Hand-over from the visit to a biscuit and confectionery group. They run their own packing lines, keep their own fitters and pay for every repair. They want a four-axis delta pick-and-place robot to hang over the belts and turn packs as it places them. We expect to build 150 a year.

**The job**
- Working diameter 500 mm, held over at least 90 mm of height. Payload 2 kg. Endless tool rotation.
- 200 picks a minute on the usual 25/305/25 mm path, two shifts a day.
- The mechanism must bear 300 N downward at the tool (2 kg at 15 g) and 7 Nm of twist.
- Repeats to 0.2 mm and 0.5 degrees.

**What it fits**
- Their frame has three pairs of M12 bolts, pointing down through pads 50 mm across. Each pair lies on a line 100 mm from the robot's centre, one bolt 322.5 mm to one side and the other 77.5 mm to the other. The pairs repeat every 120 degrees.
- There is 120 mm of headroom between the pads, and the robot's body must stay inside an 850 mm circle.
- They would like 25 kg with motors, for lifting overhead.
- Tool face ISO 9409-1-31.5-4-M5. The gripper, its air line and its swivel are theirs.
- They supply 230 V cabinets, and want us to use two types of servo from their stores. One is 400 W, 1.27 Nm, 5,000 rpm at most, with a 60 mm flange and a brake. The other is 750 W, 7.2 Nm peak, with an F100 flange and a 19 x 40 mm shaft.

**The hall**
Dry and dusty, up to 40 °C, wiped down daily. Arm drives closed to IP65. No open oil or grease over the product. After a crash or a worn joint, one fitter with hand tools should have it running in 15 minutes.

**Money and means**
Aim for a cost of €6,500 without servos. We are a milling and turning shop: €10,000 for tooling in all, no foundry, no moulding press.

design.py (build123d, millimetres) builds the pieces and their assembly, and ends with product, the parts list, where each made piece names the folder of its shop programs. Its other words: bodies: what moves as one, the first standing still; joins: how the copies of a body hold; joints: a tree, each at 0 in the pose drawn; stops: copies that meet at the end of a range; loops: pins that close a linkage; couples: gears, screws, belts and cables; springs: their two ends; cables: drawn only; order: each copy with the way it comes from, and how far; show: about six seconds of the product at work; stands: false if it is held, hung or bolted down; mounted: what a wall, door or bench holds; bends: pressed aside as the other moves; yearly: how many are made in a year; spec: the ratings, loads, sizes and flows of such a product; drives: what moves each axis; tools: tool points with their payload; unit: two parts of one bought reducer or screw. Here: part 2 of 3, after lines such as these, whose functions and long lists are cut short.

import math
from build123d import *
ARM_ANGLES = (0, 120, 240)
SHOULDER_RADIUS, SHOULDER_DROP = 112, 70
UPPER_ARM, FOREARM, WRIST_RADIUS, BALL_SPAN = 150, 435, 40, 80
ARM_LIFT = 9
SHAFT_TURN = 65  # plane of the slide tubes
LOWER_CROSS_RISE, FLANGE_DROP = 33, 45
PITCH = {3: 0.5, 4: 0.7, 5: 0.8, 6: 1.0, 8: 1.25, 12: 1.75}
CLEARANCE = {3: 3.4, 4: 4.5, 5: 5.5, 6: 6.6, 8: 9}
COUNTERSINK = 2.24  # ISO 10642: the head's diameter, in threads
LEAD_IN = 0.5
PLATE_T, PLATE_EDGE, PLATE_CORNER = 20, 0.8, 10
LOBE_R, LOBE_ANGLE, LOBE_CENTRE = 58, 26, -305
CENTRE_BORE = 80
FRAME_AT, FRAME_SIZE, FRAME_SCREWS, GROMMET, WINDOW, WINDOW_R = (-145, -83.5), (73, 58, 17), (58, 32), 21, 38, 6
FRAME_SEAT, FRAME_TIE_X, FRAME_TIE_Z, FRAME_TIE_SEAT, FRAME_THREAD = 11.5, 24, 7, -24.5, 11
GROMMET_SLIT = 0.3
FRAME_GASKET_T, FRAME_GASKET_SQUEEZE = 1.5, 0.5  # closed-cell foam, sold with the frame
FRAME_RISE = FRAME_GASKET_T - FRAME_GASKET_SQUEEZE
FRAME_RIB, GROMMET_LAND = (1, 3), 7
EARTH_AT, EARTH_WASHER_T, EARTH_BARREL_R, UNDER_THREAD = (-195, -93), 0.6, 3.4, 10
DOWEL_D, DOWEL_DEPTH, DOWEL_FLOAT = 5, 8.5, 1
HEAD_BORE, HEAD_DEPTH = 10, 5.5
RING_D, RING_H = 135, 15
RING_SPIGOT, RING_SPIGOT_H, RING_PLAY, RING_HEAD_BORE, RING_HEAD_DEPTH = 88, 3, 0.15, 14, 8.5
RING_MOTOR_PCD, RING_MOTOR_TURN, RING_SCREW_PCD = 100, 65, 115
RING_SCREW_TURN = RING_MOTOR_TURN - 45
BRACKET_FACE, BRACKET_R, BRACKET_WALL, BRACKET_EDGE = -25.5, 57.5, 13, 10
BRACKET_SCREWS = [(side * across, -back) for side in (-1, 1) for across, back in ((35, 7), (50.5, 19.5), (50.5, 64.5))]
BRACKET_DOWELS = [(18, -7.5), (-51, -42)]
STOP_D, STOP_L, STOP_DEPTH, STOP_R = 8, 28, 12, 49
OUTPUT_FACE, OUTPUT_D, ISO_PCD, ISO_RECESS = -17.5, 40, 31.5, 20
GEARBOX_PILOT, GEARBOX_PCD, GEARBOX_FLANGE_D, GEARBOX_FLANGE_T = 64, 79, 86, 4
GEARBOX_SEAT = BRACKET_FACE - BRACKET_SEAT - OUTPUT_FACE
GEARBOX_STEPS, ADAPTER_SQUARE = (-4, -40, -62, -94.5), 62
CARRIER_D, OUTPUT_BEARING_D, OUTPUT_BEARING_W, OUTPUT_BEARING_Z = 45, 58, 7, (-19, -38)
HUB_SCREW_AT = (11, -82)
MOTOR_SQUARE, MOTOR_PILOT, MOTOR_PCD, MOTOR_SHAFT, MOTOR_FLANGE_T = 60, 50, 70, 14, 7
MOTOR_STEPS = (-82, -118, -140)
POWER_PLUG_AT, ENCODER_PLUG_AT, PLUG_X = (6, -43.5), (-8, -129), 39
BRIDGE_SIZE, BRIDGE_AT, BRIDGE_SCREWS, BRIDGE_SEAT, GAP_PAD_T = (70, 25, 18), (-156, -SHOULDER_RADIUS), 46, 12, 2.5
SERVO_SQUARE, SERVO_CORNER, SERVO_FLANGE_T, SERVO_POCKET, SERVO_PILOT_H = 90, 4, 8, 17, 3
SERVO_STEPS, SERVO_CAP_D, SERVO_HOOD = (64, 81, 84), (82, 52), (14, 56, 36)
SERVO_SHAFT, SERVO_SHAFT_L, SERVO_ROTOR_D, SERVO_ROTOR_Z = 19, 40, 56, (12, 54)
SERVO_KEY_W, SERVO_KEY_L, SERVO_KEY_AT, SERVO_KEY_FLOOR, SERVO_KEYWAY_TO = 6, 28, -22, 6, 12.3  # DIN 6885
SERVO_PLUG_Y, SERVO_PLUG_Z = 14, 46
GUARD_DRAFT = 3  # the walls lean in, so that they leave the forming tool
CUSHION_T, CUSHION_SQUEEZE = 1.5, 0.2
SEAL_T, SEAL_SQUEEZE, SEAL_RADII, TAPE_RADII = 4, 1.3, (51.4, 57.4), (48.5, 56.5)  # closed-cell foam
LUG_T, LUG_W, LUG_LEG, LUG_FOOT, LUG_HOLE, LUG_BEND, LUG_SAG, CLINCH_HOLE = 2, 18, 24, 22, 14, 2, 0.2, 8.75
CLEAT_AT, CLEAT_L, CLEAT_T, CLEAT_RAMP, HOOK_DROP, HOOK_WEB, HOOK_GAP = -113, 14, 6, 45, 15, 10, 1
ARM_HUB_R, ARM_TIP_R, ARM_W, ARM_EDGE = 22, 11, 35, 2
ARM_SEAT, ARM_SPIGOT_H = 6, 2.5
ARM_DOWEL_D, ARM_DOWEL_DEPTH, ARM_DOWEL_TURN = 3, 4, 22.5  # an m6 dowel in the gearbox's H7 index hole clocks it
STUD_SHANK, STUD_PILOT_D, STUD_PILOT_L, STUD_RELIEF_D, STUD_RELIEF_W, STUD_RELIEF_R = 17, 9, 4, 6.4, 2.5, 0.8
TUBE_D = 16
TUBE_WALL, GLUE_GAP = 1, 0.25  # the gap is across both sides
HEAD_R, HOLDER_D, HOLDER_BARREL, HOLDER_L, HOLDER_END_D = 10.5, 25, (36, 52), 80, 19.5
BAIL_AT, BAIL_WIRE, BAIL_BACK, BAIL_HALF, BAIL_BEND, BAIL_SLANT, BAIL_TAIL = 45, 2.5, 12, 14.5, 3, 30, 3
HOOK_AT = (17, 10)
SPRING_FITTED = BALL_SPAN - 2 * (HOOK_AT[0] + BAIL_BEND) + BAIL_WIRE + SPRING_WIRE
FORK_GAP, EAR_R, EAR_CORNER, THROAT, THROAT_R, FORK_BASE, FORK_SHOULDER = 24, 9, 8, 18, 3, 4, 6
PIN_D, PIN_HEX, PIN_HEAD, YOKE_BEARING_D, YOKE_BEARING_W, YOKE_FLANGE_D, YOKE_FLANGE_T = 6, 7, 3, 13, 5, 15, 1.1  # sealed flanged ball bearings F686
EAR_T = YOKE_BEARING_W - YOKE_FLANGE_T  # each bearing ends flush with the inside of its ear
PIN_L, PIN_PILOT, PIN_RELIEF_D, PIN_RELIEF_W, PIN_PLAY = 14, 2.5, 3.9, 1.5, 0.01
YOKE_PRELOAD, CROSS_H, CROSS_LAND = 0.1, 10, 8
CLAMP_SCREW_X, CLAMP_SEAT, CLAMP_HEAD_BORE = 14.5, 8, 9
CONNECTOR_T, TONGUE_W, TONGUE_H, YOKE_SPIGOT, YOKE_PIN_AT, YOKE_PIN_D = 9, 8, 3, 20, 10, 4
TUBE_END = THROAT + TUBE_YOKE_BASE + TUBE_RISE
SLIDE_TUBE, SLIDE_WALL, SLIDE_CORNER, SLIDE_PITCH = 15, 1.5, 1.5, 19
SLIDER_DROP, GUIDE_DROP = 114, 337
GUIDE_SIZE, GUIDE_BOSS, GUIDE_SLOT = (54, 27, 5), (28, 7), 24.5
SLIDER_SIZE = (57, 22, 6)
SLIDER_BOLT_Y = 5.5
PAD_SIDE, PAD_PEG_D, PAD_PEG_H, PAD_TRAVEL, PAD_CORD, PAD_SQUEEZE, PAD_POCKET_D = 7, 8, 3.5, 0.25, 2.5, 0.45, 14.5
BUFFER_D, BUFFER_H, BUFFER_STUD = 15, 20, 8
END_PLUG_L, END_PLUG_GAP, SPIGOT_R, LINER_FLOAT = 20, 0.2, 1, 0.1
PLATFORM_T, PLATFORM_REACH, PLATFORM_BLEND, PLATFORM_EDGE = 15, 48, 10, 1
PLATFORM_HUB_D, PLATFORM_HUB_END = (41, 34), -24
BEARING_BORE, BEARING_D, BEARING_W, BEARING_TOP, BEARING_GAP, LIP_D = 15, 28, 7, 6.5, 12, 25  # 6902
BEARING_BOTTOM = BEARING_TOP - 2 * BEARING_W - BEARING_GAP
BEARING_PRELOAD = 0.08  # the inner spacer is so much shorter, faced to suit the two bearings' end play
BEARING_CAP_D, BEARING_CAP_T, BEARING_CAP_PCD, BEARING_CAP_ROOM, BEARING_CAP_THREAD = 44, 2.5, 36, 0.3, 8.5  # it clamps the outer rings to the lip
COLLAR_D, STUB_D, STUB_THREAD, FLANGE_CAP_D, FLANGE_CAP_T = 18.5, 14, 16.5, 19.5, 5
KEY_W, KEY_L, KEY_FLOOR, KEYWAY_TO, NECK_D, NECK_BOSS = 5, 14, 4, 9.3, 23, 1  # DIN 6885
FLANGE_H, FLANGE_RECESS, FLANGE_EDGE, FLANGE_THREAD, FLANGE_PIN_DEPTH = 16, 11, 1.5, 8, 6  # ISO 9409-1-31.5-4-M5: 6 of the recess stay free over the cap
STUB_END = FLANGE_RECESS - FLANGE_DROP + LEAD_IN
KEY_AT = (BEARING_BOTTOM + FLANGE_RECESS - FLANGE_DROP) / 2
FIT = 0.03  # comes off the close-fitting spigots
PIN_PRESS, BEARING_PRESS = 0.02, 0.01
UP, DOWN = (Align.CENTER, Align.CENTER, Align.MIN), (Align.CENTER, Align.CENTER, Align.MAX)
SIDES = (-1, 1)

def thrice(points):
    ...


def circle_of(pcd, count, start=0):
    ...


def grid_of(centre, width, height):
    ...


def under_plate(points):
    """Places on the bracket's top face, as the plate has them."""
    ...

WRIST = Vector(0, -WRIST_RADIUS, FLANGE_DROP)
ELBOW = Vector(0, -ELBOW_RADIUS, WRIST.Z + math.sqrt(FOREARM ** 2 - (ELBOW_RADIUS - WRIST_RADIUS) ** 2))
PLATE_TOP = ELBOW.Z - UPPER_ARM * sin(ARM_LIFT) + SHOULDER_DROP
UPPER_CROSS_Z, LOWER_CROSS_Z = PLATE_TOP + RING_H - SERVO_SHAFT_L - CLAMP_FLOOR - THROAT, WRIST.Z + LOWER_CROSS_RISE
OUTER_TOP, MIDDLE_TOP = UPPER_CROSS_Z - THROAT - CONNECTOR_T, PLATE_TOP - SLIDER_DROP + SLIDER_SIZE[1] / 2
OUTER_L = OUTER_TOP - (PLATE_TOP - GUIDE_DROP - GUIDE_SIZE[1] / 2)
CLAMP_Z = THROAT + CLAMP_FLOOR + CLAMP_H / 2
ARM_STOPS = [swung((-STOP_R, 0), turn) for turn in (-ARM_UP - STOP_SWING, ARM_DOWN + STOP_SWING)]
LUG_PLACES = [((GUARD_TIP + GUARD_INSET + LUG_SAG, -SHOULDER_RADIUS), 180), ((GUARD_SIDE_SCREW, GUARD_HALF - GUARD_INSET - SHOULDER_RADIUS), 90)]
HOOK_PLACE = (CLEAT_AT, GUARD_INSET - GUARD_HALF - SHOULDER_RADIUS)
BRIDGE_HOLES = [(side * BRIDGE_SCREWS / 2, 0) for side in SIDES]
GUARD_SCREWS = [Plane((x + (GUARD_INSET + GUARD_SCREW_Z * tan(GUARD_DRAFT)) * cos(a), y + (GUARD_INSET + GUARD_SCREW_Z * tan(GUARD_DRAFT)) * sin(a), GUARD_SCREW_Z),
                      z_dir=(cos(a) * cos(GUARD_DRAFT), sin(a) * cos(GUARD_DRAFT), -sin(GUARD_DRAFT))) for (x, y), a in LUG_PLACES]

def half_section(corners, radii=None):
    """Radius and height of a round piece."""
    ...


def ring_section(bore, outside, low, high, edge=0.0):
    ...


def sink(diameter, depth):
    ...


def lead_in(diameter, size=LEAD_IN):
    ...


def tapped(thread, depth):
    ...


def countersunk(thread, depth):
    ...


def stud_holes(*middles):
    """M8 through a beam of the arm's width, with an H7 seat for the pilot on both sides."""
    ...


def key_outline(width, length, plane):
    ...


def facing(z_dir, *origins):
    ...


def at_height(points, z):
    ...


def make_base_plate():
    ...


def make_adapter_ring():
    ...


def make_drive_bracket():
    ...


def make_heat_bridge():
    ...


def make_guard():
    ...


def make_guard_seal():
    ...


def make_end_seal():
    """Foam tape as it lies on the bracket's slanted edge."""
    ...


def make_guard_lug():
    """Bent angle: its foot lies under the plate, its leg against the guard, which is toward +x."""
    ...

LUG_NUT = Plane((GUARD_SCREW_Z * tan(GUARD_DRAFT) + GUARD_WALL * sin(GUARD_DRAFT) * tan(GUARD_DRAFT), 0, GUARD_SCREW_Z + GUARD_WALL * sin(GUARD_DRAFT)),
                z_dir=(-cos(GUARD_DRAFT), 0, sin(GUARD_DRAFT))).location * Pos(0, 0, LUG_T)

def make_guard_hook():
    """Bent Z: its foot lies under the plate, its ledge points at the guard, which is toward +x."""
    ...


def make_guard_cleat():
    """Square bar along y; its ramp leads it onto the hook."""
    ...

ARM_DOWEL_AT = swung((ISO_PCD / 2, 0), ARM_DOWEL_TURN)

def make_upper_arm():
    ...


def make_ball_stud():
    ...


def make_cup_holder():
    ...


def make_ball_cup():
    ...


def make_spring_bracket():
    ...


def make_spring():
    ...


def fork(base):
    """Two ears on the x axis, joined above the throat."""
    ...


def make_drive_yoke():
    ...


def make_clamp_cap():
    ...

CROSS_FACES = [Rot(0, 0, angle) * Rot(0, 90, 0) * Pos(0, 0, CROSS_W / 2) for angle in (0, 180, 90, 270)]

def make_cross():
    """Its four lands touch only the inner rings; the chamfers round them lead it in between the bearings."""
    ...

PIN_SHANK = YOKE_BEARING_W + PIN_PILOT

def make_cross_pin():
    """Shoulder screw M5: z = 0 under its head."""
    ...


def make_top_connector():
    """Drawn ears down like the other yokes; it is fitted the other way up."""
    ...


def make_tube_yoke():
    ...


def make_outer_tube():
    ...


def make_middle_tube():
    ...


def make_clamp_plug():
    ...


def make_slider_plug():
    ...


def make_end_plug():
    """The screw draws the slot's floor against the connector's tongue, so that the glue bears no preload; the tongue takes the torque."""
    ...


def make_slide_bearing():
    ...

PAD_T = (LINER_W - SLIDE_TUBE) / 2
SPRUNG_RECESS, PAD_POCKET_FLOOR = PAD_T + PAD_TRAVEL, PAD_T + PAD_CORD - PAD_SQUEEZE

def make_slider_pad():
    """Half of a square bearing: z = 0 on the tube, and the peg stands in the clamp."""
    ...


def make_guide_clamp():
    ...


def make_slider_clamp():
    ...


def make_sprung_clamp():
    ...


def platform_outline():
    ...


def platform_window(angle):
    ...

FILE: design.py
def platform_bore():
    seat, top = BEARING_D / 2, PLATFORM_T / 2
    return [(seat + LEAD_IN, top), (seat, top - LEAD_IN), (seat, BEARING_BOTTOM), (LIP_D / 2, BEARING_BOTTOM), (LIP_D / 2, PLATFORM_HUB_END)]


BEARING_CAP_SCREWS = thrice([(0, -BEARING_CAP_PCD / 2)])
WRIST_BEAMS = [Rot(0, 0, angle) * Pos(0, -WRIST_RADIUS, 0) * Rot(0, 90, 0) for angle in ARM_ANGLES]


def make_platform():
    with BuildPart() as platform:
        extrude(platform_outline(), PLATFORM_T / 2, both=True)
        chamfer(platform.edges().group_by(Axis.Z)[-1], PLATFORM_EDGE)
        with Locations((0, 0, -PLATFORM_T / 2)):
            Cone(PLATFORM_HUB_D[1] / 2, PLATFORM_HUB_D[0] / 2, -PLATFORM_T / 2 - PLATFORM_HUB_END, align=DOWN)
        revolve(half_section([(0, PLATFORM_T / 2), *platform_bore(), (0, PLATFORM_HUB_END)]), mode=Mode.SUBTRACT)
        for angle in ARM_ANGLES:
            extrude(platform_window(angle), PLATFORM_T / 2, both=True, mode=Mode.SUBTRACT)
        stud_holes(*WRIST_BEAMS)
        with Locations(*at_height(BEARING_CAP_SCREWS, PLATFORM_T / 2)):
            tapped(3, BEARING_CAP_THREAD)
    return platform.part


BEARING_CAP_SPIGOT = PLATFORM_T / 2 - BEARING_TOP + BEARING_CAP_ROOM


def make_bearing_cap():
    """z = 0 at its underside; it seats with its spigot on the outer rings, and its rim stays clear of the platform."""
    bore, spigot, rim, low, c = LIP_D / 2, OUTER_SPACER[1] / 2, BEARING_CAP_D / 2, -BEARING_CAP_SPIGOT, 0.3
    with BuildPart() as cap:
        revolve(half_section([(bore, low), (spigot - c, low), (spigot, low + c), (spigot, 0), (rim, 0), (rim, BEARING_CAP_T), (bore, BEARING_CAP_T)]))
        with Locations(*at_height(BEARING_CAP_SCREWS, BEARING_CAP_T)):
            countersunk(3, BEARING_CAP_T)
    return cap.part


def shaft_profile():
    """Radius and height of the flange shaft from its fork to its end; the fork's cross is the origin, and the shaft points up."""
    def up(z):
        return LOWER_CROSS_RISE - z
    journal, stub, seat, step = (BEARING_BORE + BEARING_PRESS) / 2, (STUB_D - FIT) / 2, up(BEARING_TOP - BEARING_PRELOAD / 2), up(BEARING_BOTTOM)
    return [(COLLAR_D / 2, THROAT + FORK_BASE), (COLLAR_D / 2, seat), (journal, seat), (journal, step - 2 * LEAD_IN),
            (stub, step), (stub, up(STUB_END) - LEAD_IN), (stub - LEAD_IN, up(STUB_END))]


def stub_keyway():
    """Open at the shaft's end, so that the whole length of a square-ended key bears."""
    return key_outline(KEY_W, 2 * KEY_L + KEY_W, Plane((KEY_FLOOR, 0, LOWER_CROSS_RISE - KEY_AT + KEY_L / 2), x_dir=(0, 0, 1), z_dir=(1, 0, 0)))


def make_flange_shaft():
    ears, end = fork(FORK_BASE), LOWER_CROSS_RISE - STUB_END
    with BuildPart() as shaft:
        add(ears)
        revolve(half_section([(0, THROAT + FORK_BASE), *shaft_profile(), (0, end)]))
        with Locations((0, 0, end)):
            tapped(6, STUB_THREAD)
        extrude(stub_keyway(), STUB_D, mode=Mode.SUBTRACT)
    return shaft.part


INNER_SPACER, OUTER_SPACER = (BEARING_BORE + 0.1, COLLAR_D), (LIP_D - 1, BEARING_D - 0.1)


def make_inner_spacer():
    with BuildPart() as spacer:
        revolve(ring_section(*INNER_SPACER, 0, BEARING_GAP - BEARING_PRELOAD, 0.3))
    return spacer.part


def make_outer_spacer():
    with BuildPart() as spacer:
        revolve(ring_section(*OUTER_SPACER, 0, BEARING_GAP, 0.3))
    return spacer.part


FLANGE_NECK = FLANGE_DROP + BEARING_BOTTOM + BEARING_PRELOAD / 2


def make_tool_flange():
    """ISO 9409-1-31.5-4-M5; z = 0 is the tool face."""
    rim, recess, bore, c = OUTPUT_D / 2, ISO_RECESS / 2, STUB_D / 2, LEAD_IN
    with BuildPart() as flange:
        revolve(half_section([(recess + c, 0), (rim - c, 0), (rim, c), (rim, FLANGE_H - FLANGE_EDGE), (rim - FLANGE_EDGE, FLANGE_H), (NECK_D / 2, FLANGE_H),
                              (NECK_D / 2, FLANGE_NECK - NECK_BOSS), (COLLAR_D / 2, FLANGE_NECK - NECK_BOSS), (COLLAR_D / 2, FLANGE_NECK),
                              (bore + c, FLANGE_NECK), (bore, FLANGE_NECK - c), (bore, FLANGE_RECESS), (recess, FLANGE_RECESS), (recess, c)]))
        Box(KEYWAY_TO, KEY_W, FLANGE_NECK, align=(Align.MIN, Align.CENTER, Align.MIN), mode=Mode.SUBTRACT)
        with facing((0, 0, -1), *at_height(circle_of(ISO_PCD, 4, 45), 0)):
            tapped(5, FLANGE_THREAD)
        with facing((0, 0, -1), (ISO_PCD / 2, 0, 0)):
            sink(DOWEL_D, FLANGE_PIN_DEPTH)
    return flange.part


def make_flange_cap():
    with BuildPart() as cap:
        revolve(half_section([(0, 0), (FLANGE_CAP_D / 2, 0), (FLANGE_CAP_D / 2, FLANGE_CAP_T - LEAD_IN), (FLANGE_CAP_D / 2 - LEAD_IN, FLANGE_CAP_T), (0, FLANGE_CAP_T)]))
        with Locations((0, 0, FLANGE_CAP_T)):
            countersunk(6, FLANGE_CAP_T)
    return cap.part


# Bought parts, to their catalogue sizes

def round_part(*sections):
    with BuildPart() as part:
        for section in sections:
            revolve(section)
    return part.part


def socket_screw(thread, length, button=False):
    head, high, key = ({6: (10.5, 3.3, 4)} if button else {4: (7, 4, 3), 5: (8.5, 5, 4), 6: (10, 6, 5), 8: (13, 8, 6)})[thread]
    r, tip = thread / 2, 0.12 * thread
    crown = [(head / 2, 0.15 * high), (0.43 * head, 0.5 * high), (0.32 * head, 0.82 * high), (0.23 * head, high)] if button else [(head / 2, 0.9 * high), (0.45 * head, high)]
    with BuildPart() as screw:
        revolve(half_section([(0, -length), (r - tip, -length), (r, tip - length), (r, 0), (head / 2, 0), *crown, (0, high)]))
        with BuildSketch(Plane.XY.offset(high)):
            RegularPolygon(key / 2, 6, major_radius=False)
        extrude(amount=-0.55 * high, mode=Mode.SUBTRACT)
    return screw.part


def countersunk_screw(thread, length):
    """z = 0 at the top of its head."""
    r, tip, head = thread / 2, 0.1 * thread, COUNTERSINK * thread / 2
    with BuildPart() as screw:
        revolve(half_section([(0, -length), (r - tip, -length), (r, tip - length), (r, r - head), (head, 0), (0, 0)]))
        with BuildSketch():
            RegularPolygon(thread / 3, 6, major_radius=False)
        extrude(amount=-0.4 * thread, mode=Mode.SUBTRACT)
    return screw.part


def dowel(diameter, length):
    r, c = diameter / 2, diameter / 10
    return round_part(half_section([(0, 0), (r - c, 0), (r, c), (r, length - c), (r - c, length), (0, length)]))


def make_lock_nut():
    with BuildPart() as nut:
        with BuildSketch():
            RegularPolygon(4, 6, major_radius=False)
        extrude(amount=4.7)
        Cylinder(3.7, 6.2, align=UP)
        Hole(2.5)
    return nut.part


def make_yoke_bearing():
    """Outer ring with its flange, and the seals, which stand back from both faces."""
    bore, land, rim, flange, seat = 4.1, 5.9, YOKE_BEARING_D / 2, YOKE_FLANGE_D / 2, EAR_T
    return round_part(half_section([(bore, 0.3), (land, 0.3), (land, 0), (rim - 0.15, 0), (rim, 0.15), (rim, seat), (flange, seat), (flange, YOKE_BEARING_W),
                                    (land, YOKE_BEARING_W), (land, YOKE_BEARING_W - 0.3), (bore, YOKE_BEARING_W - 0.3)]))


def make_buffer():
    r = BUFFER_D / 2
    return round_part(half_section([(0, -BUFFER_H), (r, -BUFFER_H), (r, 0), (2, 0), (2, BUFFER_STUD), (0, BUFFER_STUD)], {1: 2}))


def make_gap_pad():
    with BuildPart() as pad:
        Box(*BRIDGE_SIZE[:2], GAP_PAD_T, align=UP)
    return pad.part


def make_earth_terminal():
    with BuildPart() as terminal:
        Cylinder(5, 1, align=DOWN)
        Box(5, 12, 1, align=(Align.CENTER, Align.MAX, Align.MAX))
        with Locations((0, -12, -EARTH_BARREL_R)):
            Cylinder(EARTH_BARREL_R, 8, rotation=(90, 0, 0))
        sink(5.3, 1)
    return terminal.part


def make_key():
    with BuildPart() as key:
        Box(KEY_W, KEY_W, KEY_L, align=(Align.MIN, Align.CENTER, Align.CENTER))
    return key.part


def servo_keyway():
    return key_outline(SERVO_KEY_W, SERVO_KEY_L, Plane((0, -SERVO_KEY_FLOOR, SERVO_KEY_AT), x_dir=(0, 0, 1), z_dir=(0, -1, 0)))


def make_servo_key():
    with BuildPart() as key:
        extrude(servo_keyway(), SERVO_KEY_W)
    return key.part


def frame_half(side):
    with BuildPart() as half:
        Box(*FRAME_SIZE, align=UP)
        chamfer(half.edges().group_by(Axis.Z)[-1] + half.edges().filter_by(Axis.Z), 0.8)
        Box(2 * GROMMET - 2 * FRAME_RIB[0], 2 * GROMMET - 2 * FRAME_RIB[0], FRAME_SIZE[2], align=UP, mode=Mode.SUBTRACT)
        with Locations((0, 0, 0), (0, 0, GROMMET_LAND + FRAME_RIB[1])):
            Box(2 * GROMMET, 2 * GROMMET, GROMMET_LAND, align=UP, mode=Mode.SUBTRACT)
        with Locations(*at_height(grid_of((0, 0), *FRAME_SCREWS), FRAME_SIZE[2])):
            sink(CLEARANCE[5], FRAME_SIZE[2])
            sink(9.5, FRAME_SIZE[2] - FRAME_SEAT)
        with facing((0, -1, 0), *[(s * FRAME_TIE_X, -FRAME_SIZE[1] / 2, FRAME_TIE_Z) for s in SIDES]):
            sink(7.5, FRAME_SIZE[1] / 2 + FRAME_TIE_SEAT)
            sink(CLEARANCE[4] if side < 0 else 4, FRAME_SIZE[1] / 2 + 13)
        split(bisect_by=Plane.XZ, keep=Keep.TOP if side < 0 else Keep.BOTTOM)
    return half.part


def make_frame_gasket():
    with BuildPart() as gasket:
        with BuildSketch():
            Rectangle(*FRAME_SIZE[:2])
            RectangleRounded(WINDOW, WINDOW, WINDOW_R, mode=Mode.SUBTRACT)
            with GridLocations(*FRAME_SCREWS, 2, 2):
                Circle(CLEARANCE[5] / 2, mode=Mode.SUBTRACT)
        extrude(amount=FRAME_GASKET_T)
    return gasket.part


def grommet(cable):
    with BuildPart() as block:
        Box(GROMMET - 2 * FRAME_RIB[0], GROMMET - 2 * FRAME_RIB[0], FRAME_SIZE[2], align=UP)
        with Locations((0, 0, 0), (0, 0, GROMMET_LAND + FRAME_RIB[1])):
            Box(GROMMET, GROMMET, GROMMET_LAND, align=UP)
        chamfer(block.edges().group_by(Axis.Z)[-1], 0.8)
        with Locations((0, 0, FRAME_SIZE[2])):
            sink(10, 2)
            if cable:
                sink(cable, FRAME_SIZE[2])
            Box(GROMMET, GROMMET_SLIT, FRAME_SIZE[2] if cable else 2, align=(Align.MAX, Align.CENTER, Align.MAX), mode=Mode.SUBTRACT)
    return block.part


def make_gearbox_housing():
    pilot, flange, back = (GEARBOX_PILOT - FIT) / 2, GEARBOX_FLANGE_D / 2, GEARBOX_SEAT - GEARBOX_FLANGE_T
    with BuildPart() as housing:
        revolve(half_section([(OUTPUT_BEARING_D / 2, GEARBOX_STEPS[0]), (pilot - LEAD_IN, GEARBOX_STEPS[0]), (pilot, GEARBOX_STEPS[0] - LEAD_IN), (pilot, GEARBOX_SEAT),
                              (flange, GEARBOX_SEAT), (flange, back), (pilot, back), (pilot, GEARBOX_STEPS[1]), (OUTPUT_BEARING_D / 2, GEARBOX_STEPS[1])]))
        with Locations(*at_height(circle_of(GEARBOX_PCD, 8, 22.5), GEARBOX_SEAT)):
            sink(CLEARANCE[4], GEARBOX_FLANGE_T)
    return housing.part


def make_gearbox_output():
    with BuildPart() as carrier:
        revolve(half_section([(0, -4), (ISO_RECESS / 2, -4), (ISO_RECESS / 2, 0), (OUTPUT_D / 2, 0), (OUTPUT_D / 2, -3), (CARRIER_D / 2, -3), (CARRIER_D / 2, -60),
                              (6.5, -60), (6.5, -43), (0, -43)]))
        with Locations(*circle_of(ISO_PCD, 8)):
            sink(5, 8)
        with Locations(ARM_DOWEL_AT):
            sink(ARM_DOWEL_D, ARM_DOWEL_DEPTH)
            lead_in(ARM_DOWEL_D, 0.3)
    return carrier.part


def make_gearbox_input():
    """Sun gear shaft with the slit hub that grips the motor's shaft."""
    with BuildPart() as hub:
        revolve(half_section([(0, -44), (6, -44), (6, -61), (10, -61), (10, -76), (17, -76), (17, -88), (MOTOR_SHAFT / 2, -88), (MOTOR_SHAFT / 2, -64), (0, -64)]))
        with Locations((0, 0, -88)):
            Box(20, 1.5, 20, align=(Align.MIN, Align.CENTER, Align.MIN), mode=Mode.SUBTRACT)
        with facing((0, -1, 0), (HUB_SCREW_AT[0], -20, HUB_SCREW_AT[1])):
            sink(7.5, 15)
            sink(CLEARANCE[4], 20)
            sink(4, 40)
    return hub.part


def square_body(width, corner, top, bottom):
    with BuildSketch(Plane.XY.offset(top)) as shape:
        Rectangle(width, width)
        chamfer(shape.vertices(), corner)
    extrude(shape.sketch, bottom - top)


def make_gearbox_adapter():
    with BuildPart() as adapter:
        square_body(ADAPTER_SQUARE, 4, *GEARBOX_STEPS[2:])
        with facing((0, 0, -1), (0, 0, GEARBOX_STEPS[3])):
            sink(MOTOR_PILOT, 4)
            sink(42, 21)
            sink(20.1, 40)
        revolve(ring_section(MOTOR_PILOT + 2, MOTOR_PILOT + 6.2, GEARBOX_STEPS[3], GEARBOX_STEPS[3] + 1.2), mode=Mode.SUBTRACT)
        with facing((0, 0, -1), *at_height(circle_of(MOTOR_PCD, 4, 45), GEARBOX_STEPS[3])):
            sink(5, 12)
        with facing((0, -1, 0), (HUB_SCREW_AT[0], -ADAPTER_SQUARE / 2, HUB_SCREW_AT[1])):
            sink(10, 20)
    return adapter.part


def o_ring(bore, cord):
    with BuildPart() as ring:
        Torus((bore + cord) / 2, cord / 2)
    return ring.part


def make_motor_stator():
    with BuildPart() as case:
        square_body(MOTOR_SQUARE, 3, 0, -MOTOR_FLANGE_T)
        square_body(MOTOR_SQUARE, 16.5, -MOTOR_FLANGE_T, MOTOR_STEPS[0])
        Cylinder((MOTOR_PILOT - FIT) / 2, 3, align=UP)
        with Locations((MOTOR_SQUARE / 2, *POWER_PLUG_AT)):
            Box(4, 14, 16, align=(Align.MIN, Align.CENTER, Align.CENTER))
        with Locations(*circle_of(MOTOR_PCD, 4, 45)):
            sink(CLEARANCE[5], MOTOR_FLANGE_T)
        Hole(MOTOR_SHAFT / 2 + 0.05)
        with Locations((0, 0, -12)):
            sink(32, -MOTOR_STEPS[0])
    return case.part


def make_motor_brake():
    with BuildPart() as brake:
        square_body(MOTOR_SQUARE - 1, 16, *MOTOR_STEPS[:2])
        Hole(MOTOR_SHAFT / 2 + 0.05)
    return brake.part


def make_motor_encoder():
    with BuildPart() as cap:
        square_body(MOTOR_SQUARE, 16.5, *MOTOR_STEPS[1:])
        chamfer(cap.edges().group_by(Axis.Z)[0], 2)
        with Locations((MOTOR_SQUARE / 2, *ENCODER_PLUG_AT)):
            Box(4, 11, 14, align=(Align.MIN, Align.CENTER, Align.CENTER))
        with Locations((0, 0, MOTOR_STEPS[1])):
            sink(8, 12)
    return cap.part


def make_motor_rotor():
    r = MOTOR_SHAFT / 2
    return round_part(half_section([(0, 30), (r - LEAD_IN, 30), (r, 30 - LEAD_IN), (r, -12.1), (15.5, -12.1), (15.5, MOTOR_STEPS[0] + 0.1), (r, MOTOR_STEPS[0] + 0.1),
                                    (r, MOTOR_STEPS[1] + 1), (3, MOTOR_STEPS[1] + 1), (3, MOTOR_STEPS[1] - 10), (0, MOTOR_STEPS[1] - 10)]))


def make_access_plug():
    with BuildPart() as plug:
        revolve(half_section([(0, -8), (5, -8), (5, 0), (7, 0), (7, 2), (6.5, 2.5), (0, 2.5)]))
        with BuildSketch(Plane.XY.offset(2.5)):
            RegularPolygon(2.5, 6, major_radius=False)
        extrude(amount=-5, mode=Mode.SUBTRACT)
    return plug.part


def motor_plug(wide, long, socket):
    """Angled plug that grips a socket on its -x side."""
    with BuildPart() as plug:
        Box(17, long, wide, align=(Align.MIN, Align.CENTER, Align.CENTER))
        chamfer(plug.edges().group_by(Axis.X)[-1], 2)
        Box(4, *[size - 0.05 for size in socket], align=(Align.MIN, Align.CENTER, Align.CENTER), mode=Mode.SUBTRACT)
    return plug.part


SERVO_SCREWS = circle_of(RING_MOTOR_PCD, 4, 45)
SERVO_SOCKETS = [Pos(SERVO_SQUARE / 2 + SERVO_HOOD[0], side * SERVO_PLUG_Y, SERVO_PLUG_Z) for side in SIDES]


def make_servo_case():
    (body, cap, crown), (cap_r, crown_r) = SERVO_STEPS, [d / 2 for d in SERVO_CAP_D]
    with BuildPart() as case:
        square_body(SERVO_SQUARE, SERVO_CORNER, 0, body)
        with Locations((SERVO_SQUARE / 2, 0, body)):
            Box(*SERVO_HOOD, align=(Align.MIN, Align.CENTER, Align.MAX))
        chamfer(case.faces().sort_by(Axis.X)[-1].edges(), 3)
        with BuildSketch(Plane.XY.offset(SERVO_FLANGE_T)):
            with GridLocations(SERVO_SQUARE, SERVO_SQUARE, 2, 2):
                RectangleRounded(2 * SERVO_POCKET, 2 * SERVO_POCKET, SERVO_POCKET / 2)
        extrude(amount=body, mode=Mode.SUBTRACT)
        revolve(half_section([(0, body), (cap_r, body), (cap_r, cap - 4), (cap_r - 4, cap), (crown_r, cap), (crown_r - 2, crown), (0, crown)]))
        Cylinder((CENTRE_BORE - FIT) / 2, SERVO_PILOT_H, align=DOWN)
        for socket, size in zip(SERVO_SOCKETS, ((14, 16), (11, 14))):
            with Locations(socket):
                Box(4, *size, align=(Align.MIN, Align.CENTER, Align.CENTER))
        with Locations(*at_height(SERVO_SCREWS, SERVO_FLANGE_T)):
            sink(CLEARANCE[6], SERVO_FLANGE_T)
        with Locations((0, 0, cap - 5)):
            sink(SERVO_SHAFT + 0.1, 2 * cap)
        with Locations((0, 0, SERVO_ROTOR_Z[1] + 0.1)):
            sink(SERVO_ROTOR_D + 1, SERVO_ROTOR_Z[1] - SERVO_ROTOR_Z[0] + 0.2)
    return case.part


def make_servo_rotor():
    r, (low, high), top = SERVO_SHAFT / 2, SERVO_ROTOR_Z, SERVO_STEPS[1] - 6
    with BuildPart() as rotor:
        revolve(half_section([(0, -SERVO_SHAFT_L), (r - LEAD_IN, -SERVO_SHAFT_L), (r, LEAD_IN - SERVO_SHAFT_L), (r, low), (SERVO_ROTOR_D / 2, low), (SERVO_ROTOR_D / 2, high),
                              (r, high), (r, top), (0, top)]))
        extrude(servo_keyway(), SERVO_KEY_W, mode=Mode.SUBTRACT)
    return rotor.part


# Places

UNITS = [Rot(0, 0, angle) for angle in ARM_ANGLES]
TOP, UNDER, FLIP = Pos(0, 0, PLATE_TOP), Pos(0, 0, PLATE_TOP - PLATE_T), Rot(180, 0, 0)
SHOULDER = Plane((0, -SHOULDER_RADIUS, PLATE_TOP - SHOULDER_DROP), x_dir=(0, 1, 0), z_dir=(1, 0, 0)).location
BRACKETS = [unit * SHOULDER * Pos(0, 0, BRACKET_FACE) for unit in UNITS]
GEARBOXES = [unit * SHOULDER * Pos(0, 0, OUTPUT_FACE) for unit in UNITS]
MOTORS = [box * Pos(0, 0, GEARBOX_STEPS[3]) for box in GEARBOXES]
ARMS = [box * Rot(0, 0, -ARM_LIFT) for box in GEARBOXES]
FRAMES = [unit * TOP * Pos(*FRAME_AT, FRAME_RISE) for unit in UNITS]
GROMMETS = grid_of((0, 0), GROMMET, GROMMET)
LUGS = [unit * UNDER * Pos(*spot, 0) * Rot(0, 0, angle) for unit in UNITS for spot, angle in LUG_PLACES]
HOOKS = [unit * UNDER * Pos(*HOOK_PLACE, 0) * Rot(0, 0, -90) for unit in UNITS]
BRIDGES = [unit * UNDER * Pos(*BRIDGE_AT, 0) * FLIP for unit in UNITS]
EARTH = UNITS[1] * UNDER * Pos(*EARTH_AT, -EARTH_WASHER_T) * Rot(0, 0, 90)
SERVO = TOP * Pos(0, 0, RING_H) * Rot(0, 0, RING_MOTOR_TURN + 135)
POWER_SOCKETS = [m * Pos(MOTOR_SQUARE / 2, *POWER_PLUG_AT) for m in MOTORS] + [SERVO * SERVO_SOCKETS[0]]
ENCODER_SOCKETS = [m * Pos(MOTOR_SQUARE / 2, *ENCODER_PLUG_AT) for m in MOTORS] + [SERVO * SERVO_SOCKETS[1]]
# Which drive's frame, and which of its four windows; the second frame also passes the earth lead
BLIND_GROMMETS, SIGNAL_GROMMETS = [(0, 0), (0, 2), (1, 0), (2, 0), (2, 2)], [(0, 3), (1, 3), (1, 2), (2, 3)]
ROD = (ELBOW - WRIST).normalized()
ENDS = ((ELBOW, ROD), (WRIST, -ROD))
HOLDERS = [unit * Plane(ball + Vector(side * BALL_SPAN / 2, 0, 0), x_dir=(-side, 0, 0), z_dir=way).location for unit in UNITS for side in SIDES for ball, way in ENDS]
STUDS = [unit * Plane(ball + Vector(side * ARM_W / 2, 0, 0), x_dir=(0, 1, 0), z_dir=(side, 0, 0)).location for unit in UNITS for side in SIDES for ball, _ in ENDS]
SPRINGS = [HOLDERS[4 * i + end] * Pos((BALL_SPAN - SPRING_FITTED) / 2, side * HOOK_AT[1], -BAIL_AT) * Rot(0, 90, 0) for i in range(3) for end in range(2) for side in SIDES]
SHAFT = Rot(0, 0, SHAFT_TURN)
UPPER_CROSS, LOWER_CROSS, PLATFORM = SHAFT * Pos(0, 0, UPPER_CROSS_Z), SHAFT * Pos(0, 0, LOWER_CROSS_Z), Pos(0, 0, WRIST.Z)
TOOL = PLATFORM * SHAFT
SERVO_ROTOR = SHAFT * TOP * Pos(0, 0, RING_H)
TRUNNIONS = [cross * face for cross in (UPPER_CROSS, LOWER_CROSS) for face in CROSS_FACES]
FACES = [Rot(0, 0, angle) * Rot(90, 0, 0) * Pos(0, 0, SLIDE_TUBE / 2) for angle in (0, 180)]
GUIDE, SLIDER = SHAFT * Pos(0, 0, PLATE_TOP - GUIDE_DROP), SHAFT * Pos(0, 0, PLATE_TOP - SLIDER_DROP)
SLIDE_BOLTS = [(GUIDE * FACES[0] * Pos(side * SLIDE_PITCH, 0, 0), GUIDE_SIZE[2]) for side in SIDES] + [(SLIDER * FACES[0] * Pos(0, side * SLIDER_BOLT_Y, 0), SLIDER_SIZE[2]) for side in SIDES]
OUTER_TUBES = [SHAFT * Pos(side * SLIDE_PITCH, 0, OUTER_TOP) for side in SIDES]
PADS = [SLIDER * face * Pos(side * SLIDE_PITCH, 0, 0) for face in FACES for side in SIDES]
BEARINGS = [PLATFORM * Pos(0, 0, z) for z in (BEARING_BOTTOM, BEARING_TOP - BEARING_W)]
INNER_RINGS = [bearing * Pos(0, 0, -side * BEARING_PRELOAD / 2) for bearing, side in zip(BEARINGS, SIDES)]
BEARING_CAP = PLATFORM * Pos(0, 0, BEARING_TOP + BEARING_CAP_SPIGOT)
FLANGE_CAP = TOOL * Pos(0, 0, FLANGE_RECESS - FLANGE_DROP) * FLIP


def copies(piece, places):
    return [place * piece for place in places]


if __name__ == "__main__":
    washer_m5 = round_part(ring_section(5.3, 10, 0, 1))
    assembly = Compound(children=[
        TOP * make_base_plate(),  # Base plate-1
        TOP * make_adapter_ring(),  # Adapter ring-1
        *copies(socket_screw(8, 25), [UNDER * Pos(*p, RING_HEAD_DEPTH) * FLIP for p in circle_of(RING_SCREW_PCD, 4, RING_SCREW_TURN)]),  # Ring screw
        SERVO * make_servo_case(),  # Rotation motor case-1
        SERVO_ROTOR * make_servo_rotor(),  # Rotation motor rotor-1
        SERVO_ROTOR * make_servo_key(),  # Motor key-1
        *copies(socket_screw(6, 20), [SERVO * Pos(*p, SERVO_FLANGE_T) for p in SERVO_SCREWS]),  # Rotation motor screw
        EARTH * round_part(ring_section(5.3, 10, 0, EARTH_WASHER_T)),  # Serrated washer-1
        EARTH * make_earth_terminal(),  # Earth terminal-1
        EARTH * Pos(0, 0, -1) * FLIP * socket_screw(5, 10),  # Earth screw-1
        *copies(make_drive_bracket(), BRACKETS),  # Drive bracket
        *copies(dowel(STOP_D, STOP_L), [b * Pos(*p, -STOP_DEPTH) for b in BRACKETS for p in ARM_STOPS]),  # Arm stop
        *copies(dowel(DOWEL_D, 16), [UNDER * Pos(*p, -8) for p in thrice(under_plate(BRACKET_DOWELS))]),  # Bracket dowel
        *copies(socket_screw(5, 25), [TOP * Pos(*p, -HEAD_DEPTH) for p in thrice(under_plate(BRACKET_SCREWS))]),  # Bracket screw
        *copies(make_heat_bridge(), BRIDGES),  # Heat bridge
        *copies(socket_screw(5, 20), [b * Pos(*p, BRIDGE_SEAT) for b in BRIDGES for p in BRIDGE_HOLES]),  # Bridge screw
        *copies(make_gap_pad(), [b * Pos(0, 0, BRIDGE_SIZE[2]) for b in BRIDGES]),  # Gap pad
        *copies(make_gearbox_housing(), GEARBOXES),  # Gearbox housing
        *copies(round_part(ring_section(CARRIER_D + 1, GEARBOX_PILOT + 2, GEARBOX_STEPS[2], GEARBOX_STEPS[1])), GEARBOXES),  # Gearbox ring gear
        *copies(make_gearbox_adapter(), GEARBOXES),  # Gearbox adapter
        *copies(round_part(ring_section(CARRIER_D, OUTPUT_BEARING_D, GEARBOX_STEPS[0] - 7, GEARBOX_STEPS[0])), GEARBOXES),  # Gearbox lip seal
        *copies(round_part(ring_section(CARRIER_D + 0.04, OUTPUT_BEARING_D, 0, OUTPUT_BEARING_W, 0.3)), [g * Pos(0, 0, z) for g in GEARBOXES for z in OUTPUT_BEARING_Z]),  # Gearbox output bearing
        *copies(make_gearbox_output(), ARMS),  # Gearbox output
        *copies(make_gearbox_input(), GEARBOXES),  # Gearbox input hub
        *copies(socket_screw(4, 12), [g * Pos(HUB_SCREW_AT[0], -5, HUB_SCREW_AT[1]) * Rot(90, 0, 0) for g in GEARBOXES]),  # Hub screw
        *copies(make_access_plug(), [g * Pos(HUB_SCREW_AT[0], -ADAPTER_SQUARE / 2, HUB_SCREW_AT[1]) * Rot(90, 0, 0) for g in GEARBOXES]),  # Access plug
        *copies(socket_screw(4, 10), [g * Pos(*p, GEARBOX_SEAT - GEARBOX_FLANGE_T) * FLIP for g in GEARBOXES for p in circle_of(GEARBOX_PCD, 8, 22.5)]),  # Gearbox screw
        *copies(o_ring(MOTOR_PILOT + 2, 1.5), [m * Pos(0, 0, 0.6) for m in MOTORS]),  # Motor seal
        *copies(make_motor_stator(), MOTORS),  # Arm motor stator
        *copies(make_motor_rotor(), MOTORS),  # Arm motor rotor
        *copies(make_motor_brake(), MOTORS),  # Arm motor brake
        *copies(make_motor_encoder(), MOTORS),  # Arm motor encoder
        *copies(socket_screw(5, 16), [m * Pos(*p, -MOTOR_FLANGE_T) * FLIP for m in MOTORS for p in circle_of(MOTOR_PCD, 4, 45)]),  # Motor screw
        *copies(motor_plug(20, 22, (14, 16)), POWER_SOCKETS),  # Power plug
        *copies(motor_plug(18, 16, (11, 14)), ENCODER_SOCKETS),  # Encoder plug
        *copies(make_frame_gasket(), [f * Pos(0, 0, -FRAME_RISE) for f in FRAMES]),  # Frame gasket
        *copies(frame_half(1), FRAMES),  # Cable frame
        *copies(frame_half(-1), FRAMES),  # Cable frame cover
        *copies(grommet(0), [FRAMES[i] * Pos(*GROMMETS[k], 0) for i, k in BLIND_GROMMETS]),  # Blind grommet
        *copies(grommet(8), [f * Pos(*GROMMETS[1], 0) for f in FRAMES]),  # Power grommet
        *copies(grommet(6), [FRAMES[i] * Pos(*GROMMETS[k], 0) for i, k in SIGNAL_GROMMETS]),  # Signal grommet
        *copies(socket_screw(4, 35), [f * Pos(side * FRAME_TIE_X, FRAME_TIE_SEAT, FRAME_TIE_Z) * Rot(90, 0, 0) for f in FRAMES for side in SIDES]),  # Frame tie screw
        *copies(socket_screw(5, 20), [f * Pos(*p, FRAME_SEAT) for f in FRAMES for p in grid_of((0, 0), *FRAME_SCREWS)]),  # Frame screw
        *copies(make_guard_lug(), LUGS),  # Guard lug

        *copies(round_part(half_section([(3, -0.9), (CLINCH_HOLE / 2, -0.9), (CLINCH_HOLE / 2, 0), (5.5, 0), (5.5, 4), (3, 4)])), [lug * LUG_NUT for lug in LUGS]),  # Lug nut
        *copies(socket_screw(5, 10), [lug * Pos(-LUG_HOLE, 0, -LUG_T) * FLIP for lug in LUGS + [hook * Pos(-HOOK_WEB, 0, 0) for hook in HOOKS]]),  # Lug screw
        *copies(make_guard_hook(), HOOKS),  # Guard hook
        *copies(make_guard_cleat(), [hook * Rot(0, GUARD_DRAFT, 0) * Pos(-CLEAT_T / 2, 0, CLEAT_T / 2 - HOOK_DROP) for hook in HOOKS]),  # Guard cleat
        *copies(make_guard_seal(), [unit * UNDER * Pos(LOBE_CENTRE, -SHOULDER_RADIUS, -SEAL_T) * Rot(0, 0, -90) for unit in UNITS]),  # Guard seal
        *copies(make_end_seal(), BRACKETS),  # Guard end seal
        *copies(make_guard(), [unit * UNDER * Pos(0, -SHOULDER_RADIUS, 0) for unit in UNITS]),  # Guard
        *copies(round_part(ring_section(6, 12, 0, CUSHION_T)), [unit * UNDER * screw.location for unit in UNITS for screw in GUARD_SCREWS]),  # Guard washer
        *copies(socket_screw(6, 12, button=True), [unit * UNDER * screw.offset(CUSHION_T - CUSHION_SQUEEZE).location for unit in UNITS for screw in GUARD_SCREWS]),  # Guard screw
        *copies(make_upper_arm(), ARMS),  # Upper arm
        *copies(socket_screw(5, 12), [arm * Pos(*p, ARM_SEAT) for arm in ARMS for p in circle_of(ISO_PCD, 8)]),  # Arm screw
        *copies(dowel(ARM_DOWEL_D, 2 * ARM_DOWEL_DEPTH), [arm * Pos(*ARM_DOWEL_AT, -ARM_DOWEL_DEPTH) for arm in ARMS]),  # Arm dowel
        *copies(make_ball_stud(), STUDS),  # Ball stud
        *copies(make_cup_holder(), HOLDERS),  # Cup holder
        *copies(make_ball_cup(), [h * Rot(0, 90, 0) * Rot(0, 0, 45) for h in HOLDERS]),  # Ball cup
        *copies(round_part(ring_section(TUBE_D - 2 * TUBE_WALL, TUBE_D, HOLDER_BARREL[1] - FOREARM, -HOLDER_BARREL[1])), HOLDERS[::2]),  # Forearm tube
        *copies(make_spring_bracket(), [h * Pos(0, 0, -BAIL_AT) for h in HOLDERS]),  # Spring bracket
        *copies(make_spring(), SPRINGS),  # Spring
        UPPER_CROSS * make_drive_yoke(),  # Drive yoke-1
        UPPER_CROSS * Pos(0, 0, CLAMP_Z) * make_clamp_cap(),  # Clamp cap-1
        *copies(socket_screw(5, 20), [UPPER_CROSS * Pos(side * CLAMP_SCREW_X, CLAMP_SEAT, CLAMP_Z) * Rot(-90, 0, 0) for side in SIDES]),  # Clamp screw
        *copies(make_cross(), [UPPER_CROSS, LOWER_CROSS]),  # Cross
        *copies(make_cross_pin(), [t * Pos(0, 0, YOKE_BEARING_W) for t in TRUNNIONS]),  # Cross pin
        *copies(make_yoke_bearing(), [t * Pos(0, 0, YOKE_PRELOAD / 2) for t in TRUNNIONS]),  # Yoke bearing outer ring
        *copies(round_part(ring_section(PIN_D, 8.1, 0, YOKE_BEARING_W, 0.15)), TRUNNIONS),  # Yoke bearing inner ring
        UPPER_CROSS * Rot(0, 0, 90) * FLIP * make_top_connector(),  # Top connector-1
        SHAFT * Pos(0, 0, OUTER_TOP) * make_buffer(),  # Buffer-1
        *copies(make_outer_tube(), OUTER_TUBES),  # Outer tube
        *copies(make_end_plug(), [t * Pos(0, 0, -END_PLUG_GAP) for t in OUTER_TUBES]),  # End plug
        *copies(make_clamp_plug(), [t * Pos(0, 0, GUIDE_SIZE[1] - OUTER_L) for t in OUTER_TUBES]),  # Clamp plug
        *copies(socket_screw(5, 16), [t * Pos(0, 0, CONNECTOR_T - HEAD_DEPTH) for t in OUTER_TUBES]),  # Connector screw
        SHAFT * Pos(0, 0, MIDDLE_TOP) * make_middle_tube(),  # Middle tube-1
        SHAFT * Pos(0, 0, MIDDLE_TOP) * make_slider_plug(),  # Slider plug-1
        *copies(make_slide_bearing(), [GUIDE, GUIDE * FLIP]),  # Slide bearing
        *copies(make_slider_pad(), PADS),  # Slider pad
        *copies(o_ring(PAD_PEG_D, PAD_CORD), [pad * Pos(0, 0, (PAD_T + PAD_POCKET_FLOOR) / 2) for pad in PADS[2:]]),  # Pad ring
        *copies(make_guide_clamp(), [GUIDE * face for face in FACES]),  # Guide clamp
        SLIDER * FACES[0] * make_slider_clamp(),  # Slider clamp-1
        SLIDER * FACES[1] * make_sprung_clamp(),  # Sprung clamp-1
        *copies(washer_m5, [bolt * Pos(0, 0, thick) for bolt, thick in SLIDE_BOLTS]),  # Slide washer
        *copies(socket_screw(5, 35), [bolt * Pos(0, 0, thick + 1) for bolt, thick in SLIDE_BOLTS]),  # Slide bolt
        *copies(make_lock_nut(), [bolt * Pos(0, 0, -SLIDE_TUBE - thick) * FLIP for bolt, thick in SLIDE_BOLTS]),  # Slide nut
        LOWER_CROSS * Rot(0, 0, 90) * make_tube_yoke(),  # Tube yoke-1
        LOWER_CROSS * Pos(0, 7, TUBE_END + YOKE_PIN_AT) * Rot(90, 0, 0) * dowel(YOKE_PIN_D, 14),  # Yoke pin-1
        PLATFORM * make_platform(),  # Platform-1
        *copies(round_part(ring_section(19.7, BEARING_D, 0, BEARING_W, 0.3)), BEARINGS),  # Flange bearing outer ring
        *copies(round_part(ring_section(BEARING_BORE, 19.2, 0, BEARING_W, 0.3)), INNER_RINGS),  # Flange bearing inner ring
        BEARINGS[0] * Pos(0, 0, BEARING_W) * make_outer_spacer(),  # Outer spacer-1
        INNER_RINGS[0] * Pos(0, 0, BEARING_W) * make_inner_spacer(),  # Inner spacer-1
        BEARING_CAP * make_bearing_cap(),  # Bearing cap-1
        *copies(countersunk_screw(3, 10), [BEARING_CAP * Pos(*p, BEARING_CAP_T) for p in BEARING_CAP_SCREWS]),  # Bearing cap screw
        LOWER_CROSS * FLIP * make_flange_shaft(),  # Flange shaft-1
        TOOL * Pos(KEY_FLOOR, 0, KEY_AT) * make_key(),  # Key-1
        TOOL * Pos(0, 0, -FLANGE_DROP) * make_tool_flange(),  # Tool flange-1
        FLANGE_CAP * make_flange_cap(),  # Flange cap-1
        FLANGE_CAP * Pos(0, 0, FLANGE_CAP_T) * countersunk_screw(6, 20),  # Flange screw-1
    ])


def names(piece, *numbers):
    return [f"{piece}-{n}" for n in numbers]


def share(piece, i, each=1):
    """The copies of a piece that belong to the i-th drive, rod or tube."""
    return names(piece, *range(i * each + 1, (i + 1) * each + 1))


def spot(place, *point):
    return [round(v, 4) for v in (place * Pos(*(point or (0, 0, 0)))).position]


def way(place, *direction):
    return [round(v, 5) for v in (place * Pos(*direction)).position - place.position]


def made(name, material, finish, **more):
    return {name: {"folder": name.lower().replace(" ", "_"), "material": material, "finish": finish, **more}}


def bought(name, what, finish="stainless steel", **more):
    return {name: {"bought": what, "finish": finish, **more}}


def thread(size, start, end, male=False, pitch=None):
    return {"male": male, "d": size, "pitch": pitch or PITCH[size], "from": list(start), "to": list(end)}


def put(copies, direction=None, travel=40):
    step = {"put": [copies] if isinstance(copies, str) else copies}
    return {**step, "from": direction, "travel": travel} if direction else step


ALUMINIUM, ABOVE, BELOW = "aluminium 6061-T6", [0, 0, 1], [0, 0, -1]
ANODISED, BRIGHT = "#3c3c3c anodised aluminium", "aluminium"
GEARBOX = "planetary gearbox, flange size 004, 31:1, 40 Nm rated, 55 Nm peak, with index hole"
ARM_MOTOR = "AC servo motor 230 V 400 W, 1.27 Nm, 3000 rpm rated, 5000 rpm top, 60 flange, with 24 V brake and multi-turn absolute encoder with temperature input"
ROTATION_MOTOR = "AC servo motor 230 V 750 W, 2.4 Nm rated, 7.2 Nm peak, 3000 rpm, short type, flange F100, keyed shaft, with absolute encoder with temperature input"
YOKE_BEARING = "flanged ball bearing F686-2RS, 6 x 13 x 5"
FLANGE_BEARING = "ball bearing 6902-2RS, 15 x 28 x 7"
CABLE_FRAME = "split cable entry frame 73 x 58 for four grommets"
GEARBOX_PARTS = ("Gearbox housing", "Gearbox ring gear", "Gearbox adapter", "Gearbox lip seal", "Gearbox output", "Gearbox input hub")
MOTOR_PARTS = ("Arm motor stator", "Arm motor rotor", "Arm motor brake", "Arm motor encoder")
RODS = [f"rod {i + 1}{letter}" for i in range(3) for letter in "ab"]

PIECES = {
    **made("Base plate", ALUMINIUM, ANODISED),
    **made("Adapter ring", ALUMINIUM, "#58585a anodised aluminium"),
    **made("Drive bracket", ALUMINIUM, ANODISED),
    **made("Guard", "PC", "clear"),
    **made("Guard seal", "foam", "white rubber"),
    **made("Guard lug", "aluminium 5052-H32", BRIGHT),
    **made("Guard hook", "aluminium 5052-H32", BRIGHT),
    **made("Guard cleat", "PC", "clear"),
    **made("Heat bridge", ALUMINIUM, BRIGHT),
    **made("Upper arm", ALUMINIUM, ANODISED),
    **made("Ball stud", "stainless steel 420", "stainless steel", threads=[thread(8, (0, 0, -STUD_PILOT_L - STUD_RELIEF_W), (0, 0, -STUD_SHANK), male=True)]),
    **made("Cup holder", ALUMINIUM, ANODISED),
    **made("Ball cup", "acetal (POM)", "#5a4678 plastic"),
    **made("Spring bracket", "stainless steel 304", "stainless steel"),
    **made("Spring", "stainless steel 304", "stainless steel"),
    **made("Drive yoke", ALUMINIUM, BRIGHT),
    **made("Clamp cap", ALUMINIUM, BRIGHT),
    **made("Cross", "stainless steel 303", "stainless steel"),
    **made("Cross pin", "stainless steel 303", "stainless steel", threads=[thread(5, (0, 0, -PIN_SHANK - PIN_RELIEF_W), (0, 0, -PIN_L), male=True)]),
    **made("Top connector", ALUMINIUM, BRIGHT),
    **made("Outer tube", "aluminium 6063-T6", "#352d1b anodised aluminium"),
    **made("Middle tube", "aluminium 6063-T6", "#222222 anodised aluminium"),
    **made("End plug", ALUMINIUM, BRIGHT),
    **made("Clamp plug", ALUMINIUM, BRIGHT),
    **made("Slider plug", ALUMINIUM, BRIGHT),
    **made("Slide bearing", "acetal (POM)", "#cfcabe plastic"),
    **made("Slider pad", "acetal (POM)", "#cfcabe plastic"),
    **made("Guide clamp", ALUMINIUM, BRIGHT),
    **made("Slider clamp", ALUMINIUM, BRIGHT),
    **made("Sprung clamp", ALUMINIUM, BRIGHT),
    **made("Tube yoke", ALUMINIUM, BRIGHT),
    **made("Platform", ALUMINIUM, ANODISED),
    **made("Bearing cap", ALUMINIUM, ANODISED),
    **made("Outer spacer", ALUMINIUM, BRIGHT),
    **made("Inner spacer", ALUMINIUM, BRIGHT),
    **made("Flange shaft", "stainless steel 303", "stainless steel"),
    **made("Tool flange", ALUMINIUM, "#222222 anodised aluminium"),
    **made("Flange cap", "stainless steel 303", "stainless steel"),
    **bought("Rotation motor case", ROTATION_MOTOR, "#3c3c3c paint", grams=1550),
    **bought("Rotation motor rotor", ROTATION_MOTOR, "steel", grams=750),
    **bought("Motor key", "parallel key DIN 6885 A 6 x 6 x 28", "steel", material="steel C45", grams=8),
    **bought("Gearbox housing", GEARBOX, "steel", grams=280),
    **bought("Gearbox ring gear", GEARBOX, "#3f55b5 paint", grams=290),
    **bought("Gearbox adapter", GEARBOX, BRIGHT, grams=220, threads=[thread(5, (*p, GEARBOX_STEPS[3]), (*p, GEARBOX_STEPS[3] + 12)) for p in circle_of(MOTOR_PCD, 4, 45)]
             + [thread(10, (HUB_SCREW_AT[0], -ADAPTER_SQUARE / 2, HUB_SCREW_AT[1]), (HUB_SCREW_AT[0], -20, HUB_SCREW_AT[1]), pitch=1)]),
    **bought("Gearbox lip seal", GEARBOX, "#b06a32 rubber", material="rubber FKM", grams=10),
    **bought("Gearbox output bearing", GEARBOX, "steel", grams=40),
    **bought("Gearbox output", GEARBOX, "steel", grams=530, threads=[thread(5, (*p, 0), (*p, -8)) for p in circle_of(ISO_PCD, 8)]),
    **bought("Gearbox input hub", GEARBOX, "steel", grams=90, threads=[thread(4, (HUB_SCREW_AT[0], 0.75, HUB_SCREW_AT[1]), (HUB_SCREW_AT[0], 12, HUB_SCREW_AT[1]))]),
    **bought("Access plug", "screw plug DIN 908 M10 x 1", material="stainless steel 304", grams=6, threads=[thread(10, (0, 0, 0), (0, 0, -8), male=True, pitch=1)]),
    **bought("Arm motor stator", ARM_MOTOR, BRIGHT, grams=820),
    **bought("Arm motor rotor", ARM_MOTOR, "steel", grams=380),
    **bought("Arm motor brake", ARM_MOTOR, BRIGHT, grams=420),
    **bought("Arm motor encoder", ARM_MOTOR, "light grey plastic", grams=80),
    **bought("Power plug", "keyed angled servo plug, 6 poles, 250 V 10 A", "light grey plastic", material="PA6", grams=15),
    **bought("Encoder plug", "keyed angled encoder plug, 7 poles, shielded", "light grey plastic", material="PA6", grams=10),
    **bought("Motor seal", "ORING 52x1.5", "black rubber"),
    **bought("Cable frame", CABLE_FRAME, "#454545 plastic", material="PA6", grams=24, threads=[thread(4, (s * FRAME_TIE_X, 0, FRAME_TIE_Z), (s * FRAME_TIE_X, 13, FRAME_TIE_Z)) for s in SIDES]),
    **bought("Cable frame cover", CABLE_FRAME, "#454545 plastic", material="PA6", grams=24),
    **bought("Frame gasket", "self-adhesive closed-cell EPDM foam gasket 73 x 58 x 1.5 for the cable entry frame", "#454545 rubber", material="foam", grams=1),
    **bought("Blind grommet", "blind cable grommet 21 x 21", "#505050 rubber", material="TPE", grams=7),
    **bought("Power grommet", "slit cable grommet 21 x 21 for 8 mm", "#505050 rubber", material="TPE", grams=6),
    **bought("Signal grommet", "slit cable grommet 21 x 21 for 6 mm", "#505050 rubber", material="TPE", grams=6),
    **bought("Guard end seal", "self-adhesive closed-cell foam tape 8 x 4, cut to length", "white rubber", material="foam", grams=2),
    **bought("Gap pad", "self-adhesive thermal gap pad 70 x 25 x 2.5, 5 W/mK", "light grey rubber", material="silicone", grams=13),
    **bought("Earth terminal", "crimp ring terminal DIN 46234 M5, 10 mm2", "tin", material="copper", grams=3),
    **bought("Serrated washer", "serrated lock washer DIN 6798 A 5.3", material="stainless spring steel 301", grams=0.3),
    **bought("Forearm tube", "carbon-fibre tube 16 x 14, cut to 331", "#56555a plastic", material="carbon fibre", grams=24),
    **bought("Yoke bearing outer ring", YOKE_BEARING, grams=2.1),
    **bought("Yoke bearing inner ring", YOKE_BEARING, grams=0.9),
    **bought("Pad ring", "ORING 8x2.5", "light grey rubber", material="silicone"),
    **bought("Buffer", "rubber buffer 15 x 20 with stud M4", "black rubber", material="rubber NR", grams=5, threads=[thread(4, (0, 0, 0), (0, 0, BUFFER_STUD), male=True)]),
    **bought("Flange bearing outer ring", FLANGE_BEARING, grams=11),
    **bought("Flange bearing inner ring", FLANGE_BEARING, grams=5),
    **bought("Key", "parallel key DIN 6885 B 5 x 5 x 14", material="stainless steel 316", grams=3),
    **bought("Ring screw", "ISO4762 M8x25", "blackened steel"),
    **bought("Rotation motor screw", "ISO4762 M6x20"),
    **bought("Bridge screw", "ISO4762 M5x20"),
    **bought("Earth screw", "ISO4762 M5x10"),
    **bought("Bracket dowel", "ISO2338 5x16"),
    **bought("Arm stop", "hardened stainless parallel pin ISO 8734 8 x 28", material="stainless steel 420", grams=11),
    **bought("Bracket screw", "ISO4762 M5x25", "blackened steel"),
    **bought("Hub screw", "ISO4762 M4x12", "blackened steel"),
    **bought("Gearbox screw", "ISO4762 M4x10", "blackened steel"),
    **bought("Motor screw", "ISO4762 M5x16"),
    **bought("Frame tie screw", "ISO4762 M4x35"),
    **bought("Frame screw", "ISO4762 M5x20", "blackened steel"),
    **bought("Lug nut", "CLINCH M6"),
    **bought("Lug screw", "ISO4762 M5x10"),
    **bought("Guard washer", "sealing washer 6 x 12 x 1.5", "light grey rubber", material="silicone", grams=0.2),
    **bought("Guard screw", "ISO7380 M6x12"),
    **bought("Arm screw", "ISO4762 M5x12", "zinc steel"),
    **bought("Clamp screw", "ISO4762 M5x20", "zinc steel"),
    **bought("Arm dowel", "ISO2338 3x8"),
    **bought("Connector screw", "ISO4762 M5x16"),
    **bought("Slide washer", "ISO7089 M5"),
    **bought("Slide bolt", "ISO4762 M5x35", "blackened steel"),
    **bought("Slide nut", "ISO7040 M5"),
    **bought("Yoke pin", "ISO2338 4x14"),
    **bought("Bearing cap screw", "ISO10642 M3x10"),
    **bought("Flange screw", "ISO10642 M6x20"),
}

BODIES = {
    "base": ["Base plate-1"],
    **{f"upper arm {i + 1}": share("Upper arm", i) + share("Gearbox output", i) + share("Arm screw", i, 8) + share("Arm dowel", i) + share("Ball stud", i, 4)[::2] for i in range(3)},
    **{f"rotor {i + 1}": share("Arm motor rotor", i) + share("Gearbox input hub", i) + share("Hub screw", i) for i in range(3)},
    **{rod: share("Forearm tube", k) + share("Cup holder", k, 2) + share("Ball cup", k, 2) + share("Spring bracket", k, 2)
       + ([] if k % 2 else share("Spring", k // 2, 4)) for k, rod in enumerate(RODS)},
    "platform": ["Platform-1", "Outer spacer-1", "Bearing cap-1"] + share("Bearing cap screw", 0, 3) + names("Flange bearing outer ring", 1, 2) + names("Ball stud", *range(2, 13, 2)),
    "tool": ["Flange shaft-1", "Inner spacer-1", "Key-1", "Tool flange-1", "Flange cap-1", "Flange screw-1"] + names("Flange bearing inner ring", 1, 2) + names("Yoke bearing outer ring", 5, 6),
    "drive yoke": ["Rotation motor rotor-1", "Motor key-1", "Drive yoke-1", "Clamp cap-1"] + names("Clamp screw", 1, 2) + names("Yoke bearing outer ring", 1, 2),
    "upper cross": ["Cross-1"] + share("Cross pin", 0, 4) + share("Yoke bearing inner ring", 0, 4),
    "outer slide": ["Top connector-1", "Buffer-1"] + names("Yoke bearing outer ring", 3, 4)
                   + [name for piece in ("Outer tube", "End plug", "Clamp plug", "Connector screw", "Slide bearing", "Guide clamp", "Slide washer", "Slide bolt", "Slide nut")
                      for name in names(piece, 1, 2)],
    "inner slide": ["Middle tube-1", "Slider plug-1", "Tube yoke-1", "Yoke pin-1", "Slider clamp-1", "Sprung clamp-1"] + share("Slider pad", 0, 4) + names("Pad ring", 1, 2)
                   + names("Yoke bearing outer ring", 7, 8) + [name for piece in ("Slide washer", "Slide bolt", "Slide nut") for name in names(piece, 3, 4)],
    "lower cross": ["Cross-2"] + share("Cross pin", 1, 4) + share("Yoke bearing inner ring", 1, 4),
}

YOKES = ["Drive yoke-1", "Top connector-1", "Flange shaft-1", "Tube yoke-1"]
